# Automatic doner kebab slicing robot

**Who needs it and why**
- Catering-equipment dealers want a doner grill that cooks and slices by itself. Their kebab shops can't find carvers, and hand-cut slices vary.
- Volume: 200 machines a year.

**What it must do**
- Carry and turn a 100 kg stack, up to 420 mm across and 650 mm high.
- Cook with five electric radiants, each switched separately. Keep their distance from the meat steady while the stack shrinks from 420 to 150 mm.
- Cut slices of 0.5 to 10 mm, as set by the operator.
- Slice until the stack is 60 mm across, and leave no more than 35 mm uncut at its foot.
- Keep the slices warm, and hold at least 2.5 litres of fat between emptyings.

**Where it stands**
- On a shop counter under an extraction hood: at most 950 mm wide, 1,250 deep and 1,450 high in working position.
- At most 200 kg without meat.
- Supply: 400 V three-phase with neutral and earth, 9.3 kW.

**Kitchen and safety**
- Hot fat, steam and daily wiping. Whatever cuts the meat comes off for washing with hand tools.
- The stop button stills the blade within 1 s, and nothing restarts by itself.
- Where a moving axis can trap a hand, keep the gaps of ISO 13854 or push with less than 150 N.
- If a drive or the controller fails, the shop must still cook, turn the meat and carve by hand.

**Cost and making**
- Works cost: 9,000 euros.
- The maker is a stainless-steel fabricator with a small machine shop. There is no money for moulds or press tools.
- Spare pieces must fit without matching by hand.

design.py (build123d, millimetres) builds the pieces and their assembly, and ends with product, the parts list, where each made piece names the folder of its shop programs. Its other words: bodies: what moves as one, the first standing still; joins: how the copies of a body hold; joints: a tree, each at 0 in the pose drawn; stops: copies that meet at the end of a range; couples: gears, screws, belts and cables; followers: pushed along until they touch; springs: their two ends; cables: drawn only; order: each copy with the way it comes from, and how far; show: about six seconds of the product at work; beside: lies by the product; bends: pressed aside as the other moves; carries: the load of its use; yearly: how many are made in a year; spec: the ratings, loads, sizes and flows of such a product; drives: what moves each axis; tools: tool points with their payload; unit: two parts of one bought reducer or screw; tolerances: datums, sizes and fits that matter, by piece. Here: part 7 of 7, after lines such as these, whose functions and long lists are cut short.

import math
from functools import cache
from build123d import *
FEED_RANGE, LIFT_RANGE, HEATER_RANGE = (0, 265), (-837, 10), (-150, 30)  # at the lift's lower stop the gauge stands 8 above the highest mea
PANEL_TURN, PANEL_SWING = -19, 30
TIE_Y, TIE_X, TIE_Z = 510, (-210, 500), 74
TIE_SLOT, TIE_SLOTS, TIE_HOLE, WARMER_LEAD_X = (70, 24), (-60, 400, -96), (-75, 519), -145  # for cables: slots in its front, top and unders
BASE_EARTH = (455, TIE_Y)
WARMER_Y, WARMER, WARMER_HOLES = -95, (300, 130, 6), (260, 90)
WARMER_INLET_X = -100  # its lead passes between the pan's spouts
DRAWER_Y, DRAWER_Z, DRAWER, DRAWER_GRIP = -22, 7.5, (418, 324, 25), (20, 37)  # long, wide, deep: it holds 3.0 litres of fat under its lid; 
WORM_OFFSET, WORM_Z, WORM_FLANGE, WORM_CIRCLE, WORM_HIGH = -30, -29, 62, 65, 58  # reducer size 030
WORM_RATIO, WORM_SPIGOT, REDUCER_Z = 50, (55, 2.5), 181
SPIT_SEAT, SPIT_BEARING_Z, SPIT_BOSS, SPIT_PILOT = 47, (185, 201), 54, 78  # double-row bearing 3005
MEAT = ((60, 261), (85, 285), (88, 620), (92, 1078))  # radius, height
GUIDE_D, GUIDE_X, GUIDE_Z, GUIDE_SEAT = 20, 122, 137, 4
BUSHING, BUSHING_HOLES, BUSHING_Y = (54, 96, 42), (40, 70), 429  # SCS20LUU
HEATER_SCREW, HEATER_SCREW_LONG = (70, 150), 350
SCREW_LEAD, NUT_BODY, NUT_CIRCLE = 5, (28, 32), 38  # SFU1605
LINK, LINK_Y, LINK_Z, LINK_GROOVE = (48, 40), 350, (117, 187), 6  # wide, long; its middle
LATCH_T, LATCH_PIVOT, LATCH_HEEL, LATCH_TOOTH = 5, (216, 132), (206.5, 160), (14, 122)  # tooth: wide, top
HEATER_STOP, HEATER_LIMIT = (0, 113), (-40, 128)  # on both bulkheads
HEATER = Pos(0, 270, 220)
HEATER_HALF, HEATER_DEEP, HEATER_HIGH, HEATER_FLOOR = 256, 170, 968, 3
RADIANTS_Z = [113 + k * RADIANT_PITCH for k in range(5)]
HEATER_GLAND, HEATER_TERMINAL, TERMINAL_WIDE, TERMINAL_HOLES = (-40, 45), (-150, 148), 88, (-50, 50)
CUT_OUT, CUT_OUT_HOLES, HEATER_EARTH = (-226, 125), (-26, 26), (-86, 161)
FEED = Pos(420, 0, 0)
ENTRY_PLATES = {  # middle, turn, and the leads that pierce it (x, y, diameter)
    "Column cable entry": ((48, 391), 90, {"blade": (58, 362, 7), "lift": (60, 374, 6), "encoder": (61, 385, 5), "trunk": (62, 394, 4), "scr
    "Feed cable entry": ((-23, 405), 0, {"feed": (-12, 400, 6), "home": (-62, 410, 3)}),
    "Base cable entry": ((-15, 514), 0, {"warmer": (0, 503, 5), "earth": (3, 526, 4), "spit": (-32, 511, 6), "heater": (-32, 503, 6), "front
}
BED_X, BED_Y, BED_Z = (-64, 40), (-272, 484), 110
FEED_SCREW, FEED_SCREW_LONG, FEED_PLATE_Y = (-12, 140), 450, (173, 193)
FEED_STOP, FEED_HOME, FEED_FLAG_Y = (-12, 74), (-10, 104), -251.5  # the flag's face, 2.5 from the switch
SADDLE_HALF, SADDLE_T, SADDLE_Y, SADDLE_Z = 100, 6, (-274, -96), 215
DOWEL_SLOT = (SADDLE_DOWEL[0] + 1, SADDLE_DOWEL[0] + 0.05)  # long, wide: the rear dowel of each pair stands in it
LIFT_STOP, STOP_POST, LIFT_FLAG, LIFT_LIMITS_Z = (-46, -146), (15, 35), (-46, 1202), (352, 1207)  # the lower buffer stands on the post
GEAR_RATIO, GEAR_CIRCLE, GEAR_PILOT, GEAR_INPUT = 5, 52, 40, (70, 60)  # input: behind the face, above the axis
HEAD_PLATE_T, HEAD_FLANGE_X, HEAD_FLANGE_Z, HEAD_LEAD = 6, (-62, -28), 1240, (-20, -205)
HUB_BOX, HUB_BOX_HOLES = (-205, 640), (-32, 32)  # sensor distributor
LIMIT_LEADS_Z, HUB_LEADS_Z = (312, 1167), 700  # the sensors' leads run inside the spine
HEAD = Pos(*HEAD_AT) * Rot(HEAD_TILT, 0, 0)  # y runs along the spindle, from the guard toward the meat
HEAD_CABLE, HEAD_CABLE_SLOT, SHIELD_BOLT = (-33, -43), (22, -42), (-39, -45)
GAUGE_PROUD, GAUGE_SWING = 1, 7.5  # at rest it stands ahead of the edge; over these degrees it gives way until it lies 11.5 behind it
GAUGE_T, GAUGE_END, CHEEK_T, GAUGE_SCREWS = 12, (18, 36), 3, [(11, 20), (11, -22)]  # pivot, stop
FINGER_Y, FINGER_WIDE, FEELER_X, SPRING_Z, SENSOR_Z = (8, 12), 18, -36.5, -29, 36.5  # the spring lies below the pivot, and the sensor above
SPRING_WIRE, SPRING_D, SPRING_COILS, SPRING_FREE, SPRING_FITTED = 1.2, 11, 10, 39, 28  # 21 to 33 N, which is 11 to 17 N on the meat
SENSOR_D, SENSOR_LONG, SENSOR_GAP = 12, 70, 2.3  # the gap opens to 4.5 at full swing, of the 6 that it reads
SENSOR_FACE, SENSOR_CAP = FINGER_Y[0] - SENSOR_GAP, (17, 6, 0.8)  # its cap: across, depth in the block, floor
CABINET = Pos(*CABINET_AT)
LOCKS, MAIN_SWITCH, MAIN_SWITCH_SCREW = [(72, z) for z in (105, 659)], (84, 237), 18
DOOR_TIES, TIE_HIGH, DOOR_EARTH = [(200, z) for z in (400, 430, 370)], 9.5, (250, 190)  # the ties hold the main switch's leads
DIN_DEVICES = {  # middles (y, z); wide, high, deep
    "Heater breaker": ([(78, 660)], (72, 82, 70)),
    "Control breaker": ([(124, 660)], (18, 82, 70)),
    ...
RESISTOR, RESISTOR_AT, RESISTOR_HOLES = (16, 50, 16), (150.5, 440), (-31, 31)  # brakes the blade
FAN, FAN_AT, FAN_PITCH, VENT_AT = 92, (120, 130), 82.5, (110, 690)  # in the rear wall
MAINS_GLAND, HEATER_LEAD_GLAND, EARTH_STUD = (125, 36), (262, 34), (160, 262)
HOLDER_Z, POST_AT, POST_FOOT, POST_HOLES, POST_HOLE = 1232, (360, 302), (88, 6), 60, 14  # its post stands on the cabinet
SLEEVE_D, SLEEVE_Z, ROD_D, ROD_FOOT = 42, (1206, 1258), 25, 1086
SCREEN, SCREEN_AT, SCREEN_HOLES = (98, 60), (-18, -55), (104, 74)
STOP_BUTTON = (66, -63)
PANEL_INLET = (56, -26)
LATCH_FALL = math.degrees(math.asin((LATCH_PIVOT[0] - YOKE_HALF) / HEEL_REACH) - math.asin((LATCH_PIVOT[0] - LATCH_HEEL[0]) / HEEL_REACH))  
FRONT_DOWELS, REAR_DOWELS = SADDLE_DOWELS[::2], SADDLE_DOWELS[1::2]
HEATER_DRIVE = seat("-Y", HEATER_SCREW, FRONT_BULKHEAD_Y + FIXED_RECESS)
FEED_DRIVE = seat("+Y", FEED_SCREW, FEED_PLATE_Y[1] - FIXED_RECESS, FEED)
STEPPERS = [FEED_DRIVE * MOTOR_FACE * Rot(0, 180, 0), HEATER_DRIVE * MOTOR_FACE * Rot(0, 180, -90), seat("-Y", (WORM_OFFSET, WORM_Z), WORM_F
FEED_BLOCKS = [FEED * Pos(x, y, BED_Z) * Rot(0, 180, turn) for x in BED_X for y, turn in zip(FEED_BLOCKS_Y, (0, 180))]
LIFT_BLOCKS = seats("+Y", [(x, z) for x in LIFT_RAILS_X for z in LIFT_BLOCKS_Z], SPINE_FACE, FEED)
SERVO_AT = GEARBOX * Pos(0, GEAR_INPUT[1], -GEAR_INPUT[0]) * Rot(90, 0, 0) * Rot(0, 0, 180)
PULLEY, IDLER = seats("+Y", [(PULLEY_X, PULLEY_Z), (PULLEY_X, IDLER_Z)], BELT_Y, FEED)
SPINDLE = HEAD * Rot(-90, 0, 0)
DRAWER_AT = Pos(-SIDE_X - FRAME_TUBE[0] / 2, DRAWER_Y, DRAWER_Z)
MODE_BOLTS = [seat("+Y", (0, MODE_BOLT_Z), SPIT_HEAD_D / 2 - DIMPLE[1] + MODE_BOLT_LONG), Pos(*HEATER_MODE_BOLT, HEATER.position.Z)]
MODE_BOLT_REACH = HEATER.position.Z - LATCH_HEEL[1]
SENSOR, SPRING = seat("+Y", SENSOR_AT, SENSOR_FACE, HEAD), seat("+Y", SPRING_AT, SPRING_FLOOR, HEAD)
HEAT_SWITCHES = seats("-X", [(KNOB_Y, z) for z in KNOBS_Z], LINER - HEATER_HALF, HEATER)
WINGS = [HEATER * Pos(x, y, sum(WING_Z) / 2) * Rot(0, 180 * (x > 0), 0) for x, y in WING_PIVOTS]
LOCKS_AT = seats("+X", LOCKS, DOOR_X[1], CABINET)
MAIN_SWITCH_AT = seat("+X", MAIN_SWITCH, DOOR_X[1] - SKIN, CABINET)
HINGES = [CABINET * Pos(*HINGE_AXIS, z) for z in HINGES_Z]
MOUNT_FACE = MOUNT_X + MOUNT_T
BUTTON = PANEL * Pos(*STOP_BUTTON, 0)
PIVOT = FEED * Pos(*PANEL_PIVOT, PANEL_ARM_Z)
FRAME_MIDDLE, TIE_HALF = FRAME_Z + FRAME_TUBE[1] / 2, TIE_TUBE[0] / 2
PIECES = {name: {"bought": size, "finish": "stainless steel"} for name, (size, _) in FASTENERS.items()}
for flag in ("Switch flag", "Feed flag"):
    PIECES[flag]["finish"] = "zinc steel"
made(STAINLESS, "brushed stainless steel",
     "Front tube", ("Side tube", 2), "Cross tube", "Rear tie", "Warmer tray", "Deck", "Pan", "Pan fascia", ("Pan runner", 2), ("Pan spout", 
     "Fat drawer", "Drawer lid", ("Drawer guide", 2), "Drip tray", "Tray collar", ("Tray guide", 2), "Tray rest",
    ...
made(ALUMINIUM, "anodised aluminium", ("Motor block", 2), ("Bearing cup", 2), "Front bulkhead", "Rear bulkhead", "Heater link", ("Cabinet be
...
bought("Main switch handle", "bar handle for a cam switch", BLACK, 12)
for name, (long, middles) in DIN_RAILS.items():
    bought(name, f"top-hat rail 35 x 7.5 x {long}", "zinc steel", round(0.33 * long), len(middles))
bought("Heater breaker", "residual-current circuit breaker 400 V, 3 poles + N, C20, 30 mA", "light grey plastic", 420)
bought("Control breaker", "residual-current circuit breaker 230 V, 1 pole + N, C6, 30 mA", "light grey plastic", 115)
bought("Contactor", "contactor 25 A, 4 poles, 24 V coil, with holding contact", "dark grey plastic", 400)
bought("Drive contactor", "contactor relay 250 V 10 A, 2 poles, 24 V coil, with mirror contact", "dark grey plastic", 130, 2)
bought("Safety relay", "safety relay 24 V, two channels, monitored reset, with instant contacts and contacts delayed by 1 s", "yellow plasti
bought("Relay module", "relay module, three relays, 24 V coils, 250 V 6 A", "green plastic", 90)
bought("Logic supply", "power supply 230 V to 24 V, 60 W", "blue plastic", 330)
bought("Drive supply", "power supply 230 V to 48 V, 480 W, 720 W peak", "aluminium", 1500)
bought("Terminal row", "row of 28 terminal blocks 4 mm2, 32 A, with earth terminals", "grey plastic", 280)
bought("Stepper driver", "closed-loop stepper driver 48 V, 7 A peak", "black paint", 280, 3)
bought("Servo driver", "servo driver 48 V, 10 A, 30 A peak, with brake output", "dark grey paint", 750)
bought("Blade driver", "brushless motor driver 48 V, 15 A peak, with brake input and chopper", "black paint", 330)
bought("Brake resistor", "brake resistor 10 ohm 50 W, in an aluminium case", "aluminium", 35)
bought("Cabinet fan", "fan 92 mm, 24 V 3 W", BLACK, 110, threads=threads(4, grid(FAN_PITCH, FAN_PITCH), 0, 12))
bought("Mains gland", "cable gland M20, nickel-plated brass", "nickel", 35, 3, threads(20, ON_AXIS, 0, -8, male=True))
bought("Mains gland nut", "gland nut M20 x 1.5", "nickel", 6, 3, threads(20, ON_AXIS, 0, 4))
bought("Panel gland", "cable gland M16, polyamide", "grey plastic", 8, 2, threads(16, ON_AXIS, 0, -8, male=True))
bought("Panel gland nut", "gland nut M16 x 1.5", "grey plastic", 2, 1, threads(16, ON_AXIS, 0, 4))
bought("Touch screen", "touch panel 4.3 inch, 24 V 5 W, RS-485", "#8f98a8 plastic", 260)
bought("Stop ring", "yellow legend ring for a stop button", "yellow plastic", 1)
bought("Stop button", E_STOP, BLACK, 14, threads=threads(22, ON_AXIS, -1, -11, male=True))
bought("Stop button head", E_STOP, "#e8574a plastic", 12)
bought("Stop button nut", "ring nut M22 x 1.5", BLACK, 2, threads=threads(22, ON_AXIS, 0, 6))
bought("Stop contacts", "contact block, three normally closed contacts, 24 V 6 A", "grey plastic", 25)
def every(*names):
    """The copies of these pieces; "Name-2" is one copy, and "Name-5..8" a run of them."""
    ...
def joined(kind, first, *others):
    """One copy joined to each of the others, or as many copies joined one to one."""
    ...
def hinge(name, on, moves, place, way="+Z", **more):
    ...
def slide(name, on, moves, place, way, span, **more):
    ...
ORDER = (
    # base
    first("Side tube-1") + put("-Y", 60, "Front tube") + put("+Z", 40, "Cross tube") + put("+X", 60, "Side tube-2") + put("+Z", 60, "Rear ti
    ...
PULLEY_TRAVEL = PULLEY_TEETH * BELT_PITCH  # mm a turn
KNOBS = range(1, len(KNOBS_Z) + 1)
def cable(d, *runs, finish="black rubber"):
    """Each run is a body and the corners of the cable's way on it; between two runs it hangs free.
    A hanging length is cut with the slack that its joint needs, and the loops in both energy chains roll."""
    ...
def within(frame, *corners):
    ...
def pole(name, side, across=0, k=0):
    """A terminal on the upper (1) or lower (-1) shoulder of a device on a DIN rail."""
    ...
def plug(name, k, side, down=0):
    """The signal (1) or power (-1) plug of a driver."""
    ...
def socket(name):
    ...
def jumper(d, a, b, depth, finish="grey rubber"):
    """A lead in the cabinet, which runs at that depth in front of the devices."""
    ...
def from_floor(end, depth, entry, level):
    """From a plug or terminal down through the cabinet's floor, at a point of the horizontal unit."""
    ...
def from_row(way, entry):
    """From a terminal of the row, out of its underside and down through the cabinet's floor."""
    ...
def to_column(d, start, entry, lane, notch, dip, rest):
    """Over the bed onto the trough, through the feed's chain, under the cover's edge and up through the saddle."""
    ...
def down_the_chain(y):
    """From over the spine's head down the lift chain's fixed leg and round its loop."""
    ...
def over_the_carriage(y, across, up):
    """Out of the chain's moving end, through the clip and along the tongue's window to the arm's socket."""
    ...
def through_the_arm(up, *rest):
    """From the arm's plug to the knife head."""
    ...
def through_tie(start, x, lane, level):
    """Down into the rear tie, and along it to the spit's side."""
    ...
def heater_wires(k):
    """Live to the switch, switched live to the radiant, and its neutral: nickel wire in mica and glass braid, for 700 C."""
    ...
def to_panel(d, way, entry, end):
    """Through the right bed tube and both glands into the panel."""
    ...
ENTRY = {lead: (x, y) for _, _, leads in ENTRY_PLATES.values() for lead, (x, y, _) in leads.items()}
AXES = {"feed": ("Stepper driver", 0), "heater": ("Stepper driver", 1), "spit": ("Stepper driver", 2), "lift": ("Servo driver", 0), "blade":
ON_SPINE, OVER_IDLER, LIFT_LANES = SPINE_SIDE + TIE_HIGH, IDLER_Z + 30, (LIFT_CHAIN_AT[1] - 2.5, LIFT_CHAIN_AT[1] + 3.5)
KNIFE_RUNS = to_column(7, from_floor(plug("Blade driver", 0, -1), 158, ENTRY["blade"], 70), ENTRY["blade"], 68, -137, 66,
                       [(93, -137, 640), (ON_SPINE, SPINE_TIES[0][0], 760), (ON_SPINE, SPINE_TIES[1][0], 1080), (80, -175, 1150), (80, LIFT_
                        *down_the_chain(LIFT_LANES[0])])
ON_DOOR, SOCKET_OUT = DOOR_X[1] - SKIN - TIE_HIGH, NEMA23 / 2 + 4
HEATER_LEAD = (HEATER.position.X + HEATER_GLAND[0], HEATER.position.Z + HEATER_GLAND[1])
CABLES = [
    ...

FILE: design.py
    *[cable(d, ("frame", within(CABINET, start, (depth, *start[1:]), (depth, 250, level), (depth, 250, level + turn))),
            ("door", within(CABINET, (ON_DOOR, y + 40, z), (ON_DOOR, y - 40, z), (200, MAIN_SWITCH[0] + across, z - 60), (200, MAIN_SWITCH[0] + across, MAIN_SWITCH[1] + 24))))
      for (y, z), (d, start, depth, level, turn, across) in zip(DOOR_TIES, ((9, pole("Terminal row", 1, 66), 178, 215, 60, 12), (9, pole("Heater breaker", 1, -18), 178, 620, -80, -12),
                                                                                (6, pole("Terminal row", 1, 78), 166, 200, 60, 0)))],
    jumper(5, pole("Heater breaker", 1, 9), pole("Control breaker", 1), 100),
    jumper(7, pole("Heater breaker", -1), pole("Contactor", 1, -15), 135),
    jumper(4, pole("Heater breaker", -1, 27), pole("Terminal row", 1, -21), 160),
    jumper(3, pole("Control breaker", -1), pole("Contactor", 1, 0), 112),
    jumper(4, pole("Control breaker", -1, 5), pole("Logic supply", -1, -10), 145),
    jumper(3, pole("Control breaker", -1, -5), pole("Drive supply", 1, 30), 152),
    jumper(3, pole("Drive supply", 1, 36), pole("Terminal row", 1, -35), 149),
    jumper(3, pole("Control breaker", -1, 2.5), pole("Drive contactor", 1, -6), 120),
    jumper(3, pole("Drive contactor", -1), pole("Drive contactor", 1, -6, 1), 126),
    jumper(4, pole("Drive contactor", -1, -6, 1), pole("Drive supply", 1, 20), 157),
    jumper(8, pole("Contactor", -1), pole("Terminal row", 1, 20), 182),
    jumper(3, pole("Contactor", -1, -15), pole("Relay module", 1, -7), 150),
    jumper(4, pole("Contactor", 1, 15), pole("Terminal row", 1, 49), 165),
    jumper(3, pole("Relay module", 1), pole("Terminal row", 1, -49), 100),
    jumper(3, pole("Relay module", -1, 7), pole("Terminal row", -1, -63), 84),
    *[jumper(4, pole("Safety relay", 1, across), pole("Drive contactor", 1, 6, k), 170 + 5 * k) for k, across in enumerate((-7, -2))],
    jumper(3, pole("Logic supply", 1, -10), pole("Safety relay", 1, 7), 150),
    jumper(4, pole("Safety relay", -1, -7), pole("Terminal row", 1, 35), 140),
    jumper(3, pole("Safety relay", 1, 3), socket("stop"), 154),
    jumper(3, pole("Safety relay", -1, 7), plug(*AXES["blade"], 1, 16), 146),
    jumper(4, pole("Safety relay", -1), pole("Relay module", -1, -7), 146),
    jumper(4, socket("relays"), pole("Relay module", 1, 7), 155),
    jumper(4, plug(*AXES["blade"], 1, -16), (MOUNT_FACE + RESISTOR[2], *RESISTOR_AT), 148),
    jumper(4, pole("Logic supply", -1, 10), socket("supply"), 110),
    jumper(5, socket("inputs"), pole("Terminal row", 1, 7), 159),
    jumper(4, socket("screen"), pole("Terminal row", 1, -7), 153),
    *[cable(1.5, ("frame", within(CABINET, (x, y, z + v), (150 + v, y, z + v), (150 + v, 295, 480), (150 + v, 295, FAN_AT[1] + FAN / 2))), finish=colour)
      for x, y, z in [socket("fan")] for v, colour in ((-1.25, "red rubber"), (1.25, "black rubber"))],
    *[jumper(4, pole("Drive supply", -1, 14 * k - 30), plug(*at, -1, -16), 158 + 5 * (k % 2)) for k, at in enumerate(AXES.values())],
    *[jumper(4, socket(axis), plug(*at, 1), 160 + 5 * (k % 3)) for k, (axis, at) in enumerate(AXES.items())],
    # heaters
    cable(10, ("frame", within(CABINET, pole("Terminal row", -1, 52), (82, 208, 115.5), (82, 208, 46), (45, HEATER_LEAD_GLAND[0], HEATER_LEAD_GLAND[1]), (-62, *HEATER_LEAD_GLAND), (-62, HEATER_LEAD_GLAND[0], 110))),
          ("heater", [(HEATER_LEAD[0], 505, HEATER_LEAD[1] + 56), (HEATER_LEAD[0], 505, HEATER_LEAD[1])]
           + within(HEATER, (HEATER_GLAND[0], HEATER_TERMINAL[1] - 21, HEATER_GLAND[1]), (-88, HEATER_TERMINAL[1] - 7, 16), (HEATER_TERMINAL[0] + TERMINAL_WIDE / 2, HEATER_TERMINAL[1] - 6, 16))), finish="#a04030 rubber"),
    cable(4, ("heater", within(HEATER, (HEATER_TERMINAL[0] + 28, HEATER_EARTH[1], HEATER_FLOOR + 22), (HEATER_TERMINAL[0] + 28, HEATER_EARTH[1], 44), (*HEATER_EARTH, 44), (*HEATER_EARTH, HEATER_FLOOR + 12))), finish="yellow rubber"),
    *[cable(8, ("heater", within(HEATER, (HEATER_TERMINAL[0] - TERMINAL_WIDE / 2, HEATER_TERMINAL[1] - 7.5, z), (CUT_OUT[0] + 17, HEATER_TERMINAL[1] - 7.5, z))), finish="white glass fibre") for z in (11, 20)],
    *[wire for k in range(len(RADIANTS_Z)) for wire in heater_wires(k)],
    cable(5, ("frame", through_tie(from_row(80, ENTRY["warmer"]), *ENTRY["warmer"], 64)[:-1] + [(-62, 503, 64), (-110, 503, 44), (WARMER_LEAD_X, 503, 44), (WARMER_LEAD_X, 130, 44),
                     (WARMER_INLET_X, 60, 44), (WARMER_INLET_X, 10, 51), (WARMER_INLET_X, WARMER_Y + WARMER[1] / 2, 51)]), finish="#a04030 rubber"),
    cable(4, ("frame", from_row(74, ENTRY["earth"]) + within(FEED, (*ENTRY["earth"], 165)) + [(*BASE_EARTH, 130), (*BASE_EARTH, TIE_Z + TIE_HALF + 12)]), finish="yellow rubber"),
    # spit and heater drives
    cable(6, ("frame", through_tie(from_floor(plug(*AXES["spit"], -1), 125, ENTRY["spit"], 62), *ENTRY["spit"], 84) + [(-54, 511, 78), (-54, 300, 78), (-90, 220, 78), (-90, 150, 78), (-90, 150, REDUCER_Z + WORM_Z), (WORM_OFFSET - SOCKET_OUT, 150, REDUCER_Z + WORM_Z)])),
    cable(6, ("frame", through_tie(from_floor(plug(*AXES["heater"], -1), 134, ENTRY["heater"], 54), *ENTRY["heater"], 84)
              + [(-42, 503, 78), (-42, 440, 78), (88, 240, 78), (88, 150, 78), (128, 150, 78), (128, 150, HEATER_SCREW[1]), (128, 17, HEATER_SCREW[1]), (HEATER_SCREW[0] + SOCKET_OUT, 17, HEATER_SCREW[1])])),
    cable(3, ("frame", through_tie(from_row(60, ENTRY["front limit"]), *ENTRY["front limit"], 64) + [(-68, 516, 68), (-68, 470, 68), (-68, 400, 59), (20, 300, 59), (20, 180.5, 59), (20, 180.5, HEATER_LIMIT[1]), (HEATER_LIMIT[0] + 18, 186, HEATER_LIMIT[1])])),
    cable(3, ("frame", through_tie(from_row(45, ENTRY["rear limit"]), *ENTRY["rear limit"], 84) + [(TIE_HOLE[0], 519, 79), (TIE_HOLE[0], 519.5, 98), (TIE_HOLE[0], 525.5, 108), (TIE_HOLE[0], 525, HEATER_LIMIT[1]), (HEATER_LIMIT[0] - 18, 524, HEATER_LIMIT[1])])),
    # feed and panel
    cable(6, ("frame", from_floor(plug(*AXES["feed"], -1), 116, ENTRY["feed"], 60) + within(FEED, (*ENTRY["feed"], 85), (FEED_SCREW[0], 341, 85), (FEED_SCREW[0], 341, 107.5)))),
    cable(3, ("frame", from_row(-20, ENTRY["home"]) + within(FEED, (*ENTRY["home"], 150), (BED_X[0], -225, 150), (BED_X[0], -225, 200), (-39, -266, 200), (-39, -266, FEED_HOME[1]), (FEED_HOME[0] - 18, -266, FEED_HOME[1])))),
    to_panel(5, -5, ENTRY["screen"], (SCREEN_AT[0] + SCREEN[0] / 2 + 3, PANEL_INLET[1], -28)),
    to_panel(4, 10, ENTRY["stop"], (PANEL_INLET[0] + 2.6, STOP_BUTTON[1] + 20, -28)),
    # column and knife
    cable(7, *KNIFE_RUNS, over_the_carriage(LIFT_LANES[0], -1.7, -2)),
    cable(7, through_the_arm(-3, (100, HEAD_CABLE[0] - 1.8, HEAD_CABLE[1]), (6, HEAD_CABLE[0] - 1.8, HEAD_CABLE[1]), (6, -142, HEAD_CABLE[1] + 4))),
    cable(3, ("column", within(FEED, (23, HUB_BOX[0], HUB_BOX[1] + 26), (23, HUB_BOX[0], HUB_LEADS_Z + 1.8), (*HEAD_LEAD, HUB_LEADS_Z + 1.8), (*HEAD_LEAD, OVER_IDLER + 2),
                               *down_the_chain(LIFT_LANES[1]))), over_the_carriage(LIFT_LANES[1], 3.6, 4)),
    cable(3, through_the_arm(3, (100, HEAD_CABLE[0] + 3.6, HEAD_CABLE[1]), (13.5, HEAD_CABLE[0] + 3.6, HEAD_CABLE[1]), (13.5, -60, HEAD_CABLE[1] + 3), (13.5, -102, -33), (FEELER_X, -102, -33),
                             (FEELER_X, -102, SENSOR_Z), (FEELER_X, SENSOR_FACE - SENSOR_LONG, SENSOR_Z))),
    cable(6, *to_column(6, from_floor(plug(*AXES["lift"], -1), 168, ENTRY["lift"], 80), ENTRY["lift"], 74.7, -146, 68, [(93, -146, 400), (56, -166, 445), (56, -166, 482), (56, -189, 482)])),
    cable(5, *to_column(5, from_floor(plug(*AXES["lift"], -1, 18), 176, ENTRY["encoder"], 90), ENTRY["encoder"], 80.4, -173, 73, [(93, -173, 520), (46, -170, 520), (46, -170, 482), (46, -189, 482)])),
    cable(4, *to_column(4, from_row(-35, ENTRY["trunk"]), ENTRY["trunk"], 85.1, -181, 75, [(93, -181, 580), (17, HUB_BOX[0], 580), (17, HUB_BOX[0], HUB_BOX[1] - 26)])),
    *[cable(3, ("column", within(FEED, (LIFT_FLAG[0], -171, z - 18), (LIFT_FLAG[0], -171, lead), (LIFT_FLAG[0], y, lead), (LIFT_FLAG[0], y, HUB_LEADS_Z - 0.9),
                                 (17, y, HUB_LEADS_Z - 0.9), (17, y, HUB_BOX[1] + 26)))) for z, lead, y in zip(LIFT_LIMITS_Z, LIMIT_LEADS_Z, (-203.4, -206.6))],
]


product = {
    "name": "Automatic doner slicing robot, 100 kg, five electric radiants",
    "yearly": 200,
    "pieces": PIECES,
    "bodies": {
        "frame": [],

        "column": every("Feed block", "Feed carriage", "Nut block", "Feed ball nut", "Ball nut screw-1..4", "Feed block screw", "Nut block screw", "Feed flag", "Feed flag nut", "Feed chain bracket", "Chain screw-3..6", "Saddle left side", "Saddle right side",
                        "Saddle top", "Saddle screw", "Saddle dowel", "Cable duct", "Duct spacer", "Duct screw", "Column dowel", "Column bolt", "Column foot", "Spine", "Spine head", "Stop post", "Short buffer-4", "Short buffer-6", "Rail pin-5..8",
                        "Lift rail", "Lift rail screw", "Limit switch-4..5", "Limit switch screw-7..10", "Gearbox bracket", "Gearbox bracket screw", "Gearbox", "Gearbox screw", "Servo",
                        "Servo screw", "Idler bracket", "Idler bracket screw", "Tension screw", "Idler axle", "Idler nut", "Idler bearing", "Idler washer", "Idler screw", "Lift belt",
                        "Sensor distributor", "Distributor screw", "Lead grommet-4..7", "Cable tie-4..5", "Lift chain", "Column cover", "Column cap", "Column cover screw", "Column back",
                        "Column back screw", "Column cap screw", "Slot lip", "Slot seal", "Brush carrier", "Brush screw", "Slot hood", "Slot cup"),
        "arm": every("Lift block", "Lift carriage", "Lift block screw", "Switch flag-1", "Flag washer", "Belt block", "Belt block screw", "Belt clamp", "Belt clamp screw", "Cable clip", "Clip screw",
                     "Lift chain bracket", "Chain screw-7..8", "Arm plug", "Plug screw",
                     "Arm flange", "Arm root", "Arm diagonal", "Arm front", "Arm end", "Arm bush", "Arm screw", "Surface sensor", "Sensor cap", "Sensor nut", "Gauge spring", "Head cradle", "Cradle screw", "Head block", "Knife motor",
                     "Knife motor screw", "Spindle bearing outer", "Outer spacer", "Spindle seal", "Blade guard", "Guard screw", "Head nut", "Gauge screw", "Head cover", "Head floor",
                     "Head cover screw", "Splash shield", "Shield bolt"),
        "gauge": every("Slice gauge", "Gauge cheek", "Gauge finger", "Spring pilot"),
        "blade": every("Knife rotor", "Spindle", "Spindle bearing inner", "Inner spacer", "Spindle circlip", "Spindle set screw", "Blade", "Blade pin", "Thin blade pin", "Blade cap", "Blade screw"),
        "spit": every("Worm wheel", "Spit shaft", "Spit key", "Spit bearing inner", "Spit ball", "Hub", "Hub plate", "Hub screw", "Spit mode bolt", "Spit", "Meat plate", "Meat"),
        "heater": every("Ball bushing", "Bushing screw", "Heater yoke", "Yoke flag", "Weld nut-1..4", "Heater link", "Glider", "Latch lug", "Latch pivot", "Heater ball nut", "Ball nut screw-5..8", "Mode tab", "Heater bolt",
                        "Heater foot", "Heater floor", "Heater left side", "Heater right side", "Reflector", "Heater hood", "Heater roof", "Heater back", "Heater back screw", "Radiant",
                        "Radiant screw", "Radiant trim", "Trim screw", "Heat switch", "Heat switch screw", "Heater terminal", "Thermal cutout", "Terminal screw", "Earth stud-3", "Earth nut-3", "Mains gland-3", "Mains gland nut-3", "Lower wing pin",
                        "Wing wave washer", "Wing dome nut", "Upper wing pin", "Wing pin nut"),
        "feed screw": every("Feed ball screw", "Stepper rotor-1", "Coupling-1", "Bearing locknut-1", "Fixed bearing inner-1", "End bearing inner-1"),
        "heater screw": every("Heater ball screw", "Stepper rotor-2", "Coupling-2", "Bearing locknut-2", "Fixed bearing inner-2", "End bearing inner-2"),
        "spit rotor": every("Stepper rotor-3", "Worm"),
        "lift pulley": every("Gearbox output", "Drive pulley", "Pulley set screw"),
        "lift rotor": every("Servo rotor", "Gearbox input"),
        "idler": every("Idler wheel"),
        "heater mode bolt": every("Heater mode bolt"),
        "latch": every("Heater latch"),
        "fat drawer": every("Fat drawer", "Drawer lid"),
        "left wing": every("Heat wing-1"),
        "right wing": every("Heat wing-2"),
        **{f"knob {k}": every(f"Heat switch spindle-{k}", f"Heat knob-{k}") for k in KNOBS},
        "holder": every("Holder rod", "Holder knob"),
        "holder clamp": every("Holder clamp screw"),
        "door": every("Cabinet door", "Door gasket", "Hinge socket leaf", "Lock housing", "Lock nut", "Main switch", "Main switch plate", "Main switch screw", "Cable tie-1..3", "Earth stud-2", "Earth nut-2"),
        **{f"lock {k}": every(f"Lock insert-{k}", f"Lock cam-{k}", f"Cam screw-{k}") for k in (1, 2)},
        "main switch": every("Main switch spindle", "Main switch handle"),
        "panel": every("Panel stand", "Panel back", "Panel box", "Panel screw", "Panel nut", "Panel gland-2", "Panel gland nut", "Touch screen", "Screen standoff", "Screen screw", "Stop ring",
                       "Stop button", "Stop button nut", "Stop contacts"),
        "stop button": every("Stop button head"),
    },
    "joins": (
        # TIG welds, ground and pickled; lapped sheets are spot welded
        joined("weld", "Front tube", "Side tube") + joined("weld", "Cross tube", "Side tube") + joined("weld", "Rear tie", "Side tube") + joined("weld", "Warmer tray", "Side tube")
        + joined("weld", "Side tube-1", "Drawer guide") + joined("weld", "Side tube-2", "Drawer guide")
        + joined("weld", "Pan", "Pan fascia", "Pan runner", "Pan spout") + joined("weld", "Drip tray", "Tray collar", "Tray guide") + joined("weld", "Drive beam", "Beam cap", "Tray rest") + joined("weld", "Spit", "Meat plate")
        + joined("weld", "Heater floor", "Heater foot", "Mode tab", "Reflector", "Heater left side", "Heater right side")
        + joined("weld", "Reflector", "Heater left side", "Heater right side", "Heater hood") + joined("weld", "Heater roof", "Heater left side", "Heater right side")
        + joined("weld", "Front end plate", "Left bed tube", "Right bed tube") + joined("weld", "Rear end plate", "Left bed tube", "Right bed tube") + joined("weld", "Feed cover", "Feed cap")
        + joined("weld", "Spine", "Column foot", "Spine head") + joined("weld", "Column cover", "Column cap") + joined("weld", "Column back", "Slot lip", "Slot hood", "Slot cup")
        + joined("weld", "Arm root", "Arm flange", "Arm diagonal") + joined("weld", "Arm front", "Arm diagonal", "Arm end") + joined("weld", "Arm end", "Head cradle") + joined("weld", "Slice gauge", "Gauge cheek") + joined("weld", "Gauge cheek-1", "Gauge finger")
        + joined("weld", "Heater yoke", "Yoke flag", "Latch lug", "Weld nut-1..4") + joined("weld", "Rear end plate", "Weld nut-5..6", "Foot bush-7") + joined("weld", "Earth stud", "Cabinet floor", "Cabinet door", "Heater floor", "Rear tie")
        + joined("weld", "Cabinet shell", "Cabinet floor", "Cabinet roof", "Hinge pin leaf", "Vent hood") + joined("weld", "Door frame", "Cabinet shell", "Cabinet floor", "Cabinet roof") + joined("weld", "Cabinet door", "Hinge socket leaf")
        + joined("weld", "Holder post", "Post foot", "Holder beam") + joined("weld", "Holder arm", "Holder beam", "Holder sleeve") + joined("weld", "Panel stand", "Panel back")
        + joined("weld", "Front tube", "Foot bush-1..2") + joined("weld", "Side tube-1", "Foot bush-3", "Foot bush-5") + joined("weld", "Side tube-2", "Foot bush-4", "Foot bush-6")
        + joined("crimp", "Side tube-1", "Flush rivet nut-1..2") + joined("crimp", "Side tube-2", "Flush rivet nut-3..4") + joined("crimp", "Rear tie", "Flush rivet nut-5..7") + joined("crimp", "Brush carrier", "Slot seal")
        + joined("press", "Front tube", "Tube plug-1..2") + joined("press", "Side tube", "Tube plug-3..4") + joined("press", "Rear tie", "Tie plug", "Tie grommet", "Lead grommet-3")
        + joined("press", "Cross tube", "Lead grommet-1..2") + joined("press", "Spine", "Lead grommet-4..6", "Rail pin-5..8") + joined("press", "Spine head", "Lead grommet-7")
        + joined("press", "Left bed tube", "Bed grommet-1..2", "Rail pin-1..2") + joined("press", "Right bed tube", "Bed grommet-3", "Rail pin-3..4") + joined("press", "Cabinet floor", *ENTRY_PLATES)
        + joined("press", "Blade guard", "Head nut-1..4") + joined("press", "Head floor", "Head nut-5..8") + joined("press", "Cabinet roof", "Post nut") + joined("press", "Panel box", "Panel nut")
        + joined("press", "Spit housing", "Spit bearing outer", "Spit seal") + joined("press", "Spit shaft", "Spit bearing inner", "Spit key") + joined("press", "Spit", "Spit ball")
        + joined("press", "Heater link", "Glider") + joined("press", "Panel arm", "Panel stop pin") + joined("press", "Gauge finger", "Spring pilot") + joined("press", "Vent hood", "Vent filter")
        + joined("press", "Arm end", "Arm bush") + joined("press", "Feed cover", "Hatch nut") + joined("press", "Cable trough", "Trough nut")
        + joined("press", "Saddle top", "Saddle dowel-1..2", "Saddle dowel-5..6") + joined("press", "Feed carriage", "Saddle dowel-3..4", "Saddle dowel-7..8")
        # the end bearings are a push fit in their cups, and slide there as the screws grow.
        + joined("press", "Feed ball screw", "End bearing inner-1") + joined("press", "Heater ball screw", "End bearing inner-2") + joined("press", "Bearing cup", "End bearing outer")
        + joined("press", "Head block", "Spindle bearing outer", "Spindle seal", "Sensor cap") + joined("press", "Spindle", "Spindle bearing inner", "Blade pin", "Thin blade pin") + joined("snap", "Spindle", "Spindle circlip")
        + joined("press", "Saddle top", "Column dowel") + joined("press", "Heat switch spindle", "Heat knob") + joined("press", "Main switch spindle", "Main switch handle")
        + joined("press", "Cabinet shell", "Plate standoff") + joined("press", "Mounting plate", "Board standoff") + joined("weld", "Panel box", "Screen standoff")
        + joined("clamp", "Coupling", "Feed ball screw", "Heater ball screw") + joined("clamp", "Coupling", "Stepper rotor-1..2")
        + joined("clamp", "Worm", "Stepper rotor-3") + joined("clamp", "Gearbox input", "Servo rotor") + joined("snap", "Stop button", "Stop contacts")
        + joined("snap", "Long DIN rail-1", *list(DIN_DEVICES)[:5]) + joined("snap", "Short DIN rail", "Drive supply") + joined("snap", "Long DIN rail-2", *list(DIN_DEVICES)[6:])
        + joined("glue", "Cabinet door", "Cable tie-1..3", "Door gasket") + joined("glue", "Spine", "Cable tie-4..5") + joined("glue", "Feed cover", "Hatch gasket")
        + joined("rests", "Pan", "Front tube", "Side tube") + joined("rests", "Pan strainer", "Pan") + joined("rests", "Drawer lid", "Fat drawer") + joined("rests", "Drip tray", "Beam cap", "Tray rest")
        + joined("rests", "Meat", "Meat plate") + joined("rests", "Middle meat plate", "Wide meat plate")
    ),
    # With their mode bolts backed off three turns, the hub turns on its shaft and the heater slides on its guides by hand; with the holder up, the spit lifts out of the hub.
    "joints": [
        slide("feed", "frame", "column", FEED_BLOCKS[0], "+Y", FEED_RANGE),
        slide("lift", "column", "arm", LIFT_BLOCKS[0], "+Y", LIFT_RANGE),
        hinge("blade", "arm", "blade", SPINDLE),
        hinge("spit", "frame", "spit", Pos(0, 0, SPIT_BEARING_Z[0])),
        slide("heater", "frame", "heater", Pos(GUIDE_X, BUSHING_Y, GUIDE_Z), "+Y", HEATER_RANGE),
        hinge("feed screw", "frame", "feed screw", FEED_DRIVE),
        hinge("heater screw", "frame", "heater screw", HEATER_DRIVE, "-Z"),
        hinge("spit rotor", "frame", "spit rotor", STEPPERS[2]),
        hinge("lift pulley", "column", "lift pulley", PULLEY),
        hinge("lift rotor", "column", "lift rotor", SERVO_AT),
        hinge("idler", "column", "idler", IDLER),
        *[hinge(f"{side} wing", "heater", f"{side} wing", at, "-Z", range=[0, 90], holds_by=[f"Wing wave washer-{k}", f"Heat wing-{k}"]) for k, side, at in zip((1, 2), ("left", "right"), WINGS)],
        *[hinge(f"knob {k}", "heater", f"knob {k}", at, range=[0, 270], holds_by=[f"Heat switch-{k}", f"Heat switch spindle-{k}"]) for k, at in zip(KNOBS, HEAT_SWITCHES)],
        hinge("gauge", "arm", "gauge", HEAD * Pos(0, *GAUGE_SCREWS[0]), "+X", range=[-GAUGE_SWING, 0]),
        {**hinge("heater mode bolt", "heater", "heater mode bolt", MODE_BOLTS[1], range=[0, MODE_BOLT_REACH * 360], comes_out=True), "type": "screw", "pitch": 1},
        hinge("latch", "heater", "latch", Pos(LATCH_PIVOT[0], LINK_Y, LATCH_PIVOT[1]), "-Y", range=[0, LATCH_FALL]),
        slide("fat drawer", "frame", "fat drawer", DRAWER_AT, "-X", (0, DRAWER[0]), comes_out=True),
        {**hinge("holder clamp", "frame", "holder clamp", Pos(-ROD_D / 2, 0, HOLDER_Z), "-X", range=[0, 9 * 360], comes_out=True), "type": "screw", "pitch": 1},
        slide("holder", "frame", "holder", Pos(0, 0, HOLDER_Z), "+Z", (0, SLEEVE_Z[1] - ROD_FOOT), comes_out=True, after={"holder clamp": 360}, holds_by=["Holder clamp screw-1", "Holder rod-1"]),
        *[hinge(f"lock {k}", "door", f"lock {k}", at, range=[0, 90], holds_by=[f"Lock housing-{k}", f"Lock insert-{k}"]) for k, at in zip((1, 2), LOCKS_AT)],
        hinge("door", "frame", "door", HINGES[0], range=[0, 180], after={"lock 1": 90, "lock 2": 90}, holds_by="hand"),
        hinge("main switch", "door", "main switch", MAIN_SWITCH_AT, range=[0, 90], holds_by=["Main switch-1", "Main switch spindle-1"]),
        hinge("panel", "frame", "panel", PIVOT, range=[-PANEL_SWING - PANEL_TURN, PANEL_SWING - PANEL_TURN], holds_by=["Panel wave washer-1", "Panel stand-1"]),
        slide("stop button", "panel", "stop button", BUTTON, "+Z", (-4, 0), holds_by=["Stop button-1", "Stop button head-1"]),
    ],
    "stops": [
        {"joint": joint, "at": at, "between": every(a, b)} for joint, at, a, b in (
            ("feed", FEED_RANGE[0], "Feed carriage", "Short buffer-1"), ("feed", FEED_RANGE[1], "Feed carriage", "Short buffer-2"),
            ("lift", LIFT_RANGE[0], "Lift carriage", "Short buffer-4"), ("lift", LIFT_RANGE[1], "Lift carriage", "Short buffer-6"),
            ("heater", HEATER_RANGE[0], "Heater yoke", "Short buffer-5"), ("heater", HEATER_RANGE[1], "Heater yoke", "Short buffer-3"),
            ("gauge", -GAUGE_SWING, "Gauge cheek-1", "Gauge screw-2"), ("gauge", 0, "Gauge cheek-1", "Gauge screw-2"), ("latch", LATCH_FALL, "Heater latch", "Heater yoke"), ("holder", 0, "Holder knob", "Holder sleeve"),
            ("fat drawer", 0, "Fat drawer", "Side tube-1"),
            ("left wing", 0, "Heat wing-1", "Heater left side"), ("left wing", 90, "Heat wing-1", "Heater left side"),
            ("right wing", 0, "Heat wing-2", "Heater right side"), ("right wing", 90, "Heat wing-2", "Heater right side"),
            ("panel", -PANEL_SWING - PANEL_TURN, "Panel stand", "Panel stop pin"), ("panel", PANEL_SWING - PANEL_TURN, "Panel stand", "Panel stop pin"))
    ],
    "bends": [["Slot seal-1", "Lift carriage-1"], ["Door gasket-1", "Door frame-1"]],
    "springs": [{"copy": "Gauge spring-1", "from": ["arm", list(SPRING.position)], "to": ["gauge", list((SPRING * Pos(0, 0, SPRING_FITTED)).position)]}],
    "followers": [{"joint": "latch", "between": ["Heater latch-1", "Heater mode bolt-1"], "toward": 1}],
    "beside": every("Wide meat plate", "Middle meat plate"),
    "couples": [
        {"follows": "feed screw", "drive": "feed", "ratio": -360 / SCREW_LEAD, "between": ["Feed ball screw-1", "Feed ball nut-1"], "unit": True},
        {"follows": "heater screw", "drive": "heater", "ratio": -360 / SCREW_LEAD, "between": ["Heater ball screw-1", "Heater ball nut-1"], "unit": True},
        {"follows": "spit rotor", "drive": "spit", "ratio": WORM_RATIO, "between": ["Worm-1", "Worm wheel-1"], "unit": True},
        {"follows": "lift pulley", "drive": "lift", "ratio": 360 / PULLEY_TRAVEL, "between": ["Drive pulley-1", "Belt clamp-1"], "belt": "Lift belt-1"},
        {"follows": "lift rotor", "drive": "lift pulley", "ratio": GEAR_RATIO, "between": ["Gearbox input-1", "Gearbox output-1"], "unit": True},
        {"follows": "idler", "drive": "lift pulley", "between": ["Idler wheel-1", "Drive pulley-1"], "belt": "Lift belt-1"},
    ],
    "drives": [
        # A stepper gives 1.2 N m at speed, but its coupling slips first: at 0.3 N m on the feed, which needs 0.2 to brake, and at 0.08 N m on the heater, which needs 0.04.
        # Through a 5 mm lead at 90% the heater closes its gaps with 90 N, and the feed bends the spit with 77 N m of the 200 that it bears. After a slip the axis is homed again.
        {"joint": "feed", "by": ["Stepper-1", "Stepper rotor-1"], "rated": 340, "peak": 340, "speed": 80, "brake": False},
        {"joint": "heater", "by": ["Stepper-2", "Stepper rotor-2"], "rated": 90, "peak": 90, "speed": 20, "brake": False},
        # 1.27 N m x 5 x 0.92 on a pulley of 19.1 mm pitch radius; the peak is what the belt bears
        {"joint": "lift", "by": ["Servo-1", "Servo rotor-1"], "rated": 300, "peak": 700, "speed": 300, "brake": True},
        # 1.2 N m x 50 x 0.5 is the peak; the reducer is rated at 17 N m, and its worm holds the spit
        {"joint": "spit", "by": ["Stepper-3", "Stepper rotor-3"], "rated": 17, "peak": 30, "speed": 36, "brake": False},
        # it has no holding brake; its driver brakes it
        {"joint": "blade", "by": ["Knife motor-1", "Knife rotor-1"], "rated": 0.43, "peak": 1.2, "speed": 24000, "brake": False},
    ],
    "tools": [{"on": "Blade-1", "at": list(SPINDLE.position), "payload_kg": 5}, {"on": "Meat plate-1", "at": [0, 0, MEAT[0][1]], "payload_kg": 100}],
    "cables": CABLES,
    "order": ORDER,
    "show": [
        {"move": {"feed": 195.5, "blade": 1440}, "seconds": 1.2},
        {"move": {"lift": -835, "feed": 202.5, "blade": 5040}, "seconds": 2.2, "steady": True},
        {"move": {"feed": 150, "blade": 5760}, "seconds": 0.5},
        {"move": {"lift": 0, "spit": 22.5, "blade": 7200}, "seconds": 1.4},
        {"move": {"feed": 0, "heater": -120, "spit": 180}, "seconds": 1.4},
    ],
    "carries": [{"on": ["Meat plate-1"], "newtons": 981}],
    # The flanks of the dowels' slots are finished in the set-up that reams the front dowels' holes.
    "tolerances": {
        side: {"datums": [[x, SADDLE_Y[0] + 10, SADDLE_Z], *[[SADDLE_T / 2, y, z] for y, z in FRONT_DOWELS]],
               "features": [{"at": [SADDLE_T / 2, y, z + s * DOWEL_SLOT[1] / 2], "place": 0.02} for y, z in REAR_DOWELS for s in (-1, 1)]}
        for side, x in (("Saddle left side", SADDLE_T), ("Saddle right side", 0))
    },
    "spec": {"size": [845, 1100, 1290], "grams": 150000, "volts": 400, "watts": 9300, "hot": {**dict.fromkeys(every("Radiant"), 550), "Heating plate-1": 90}},
}
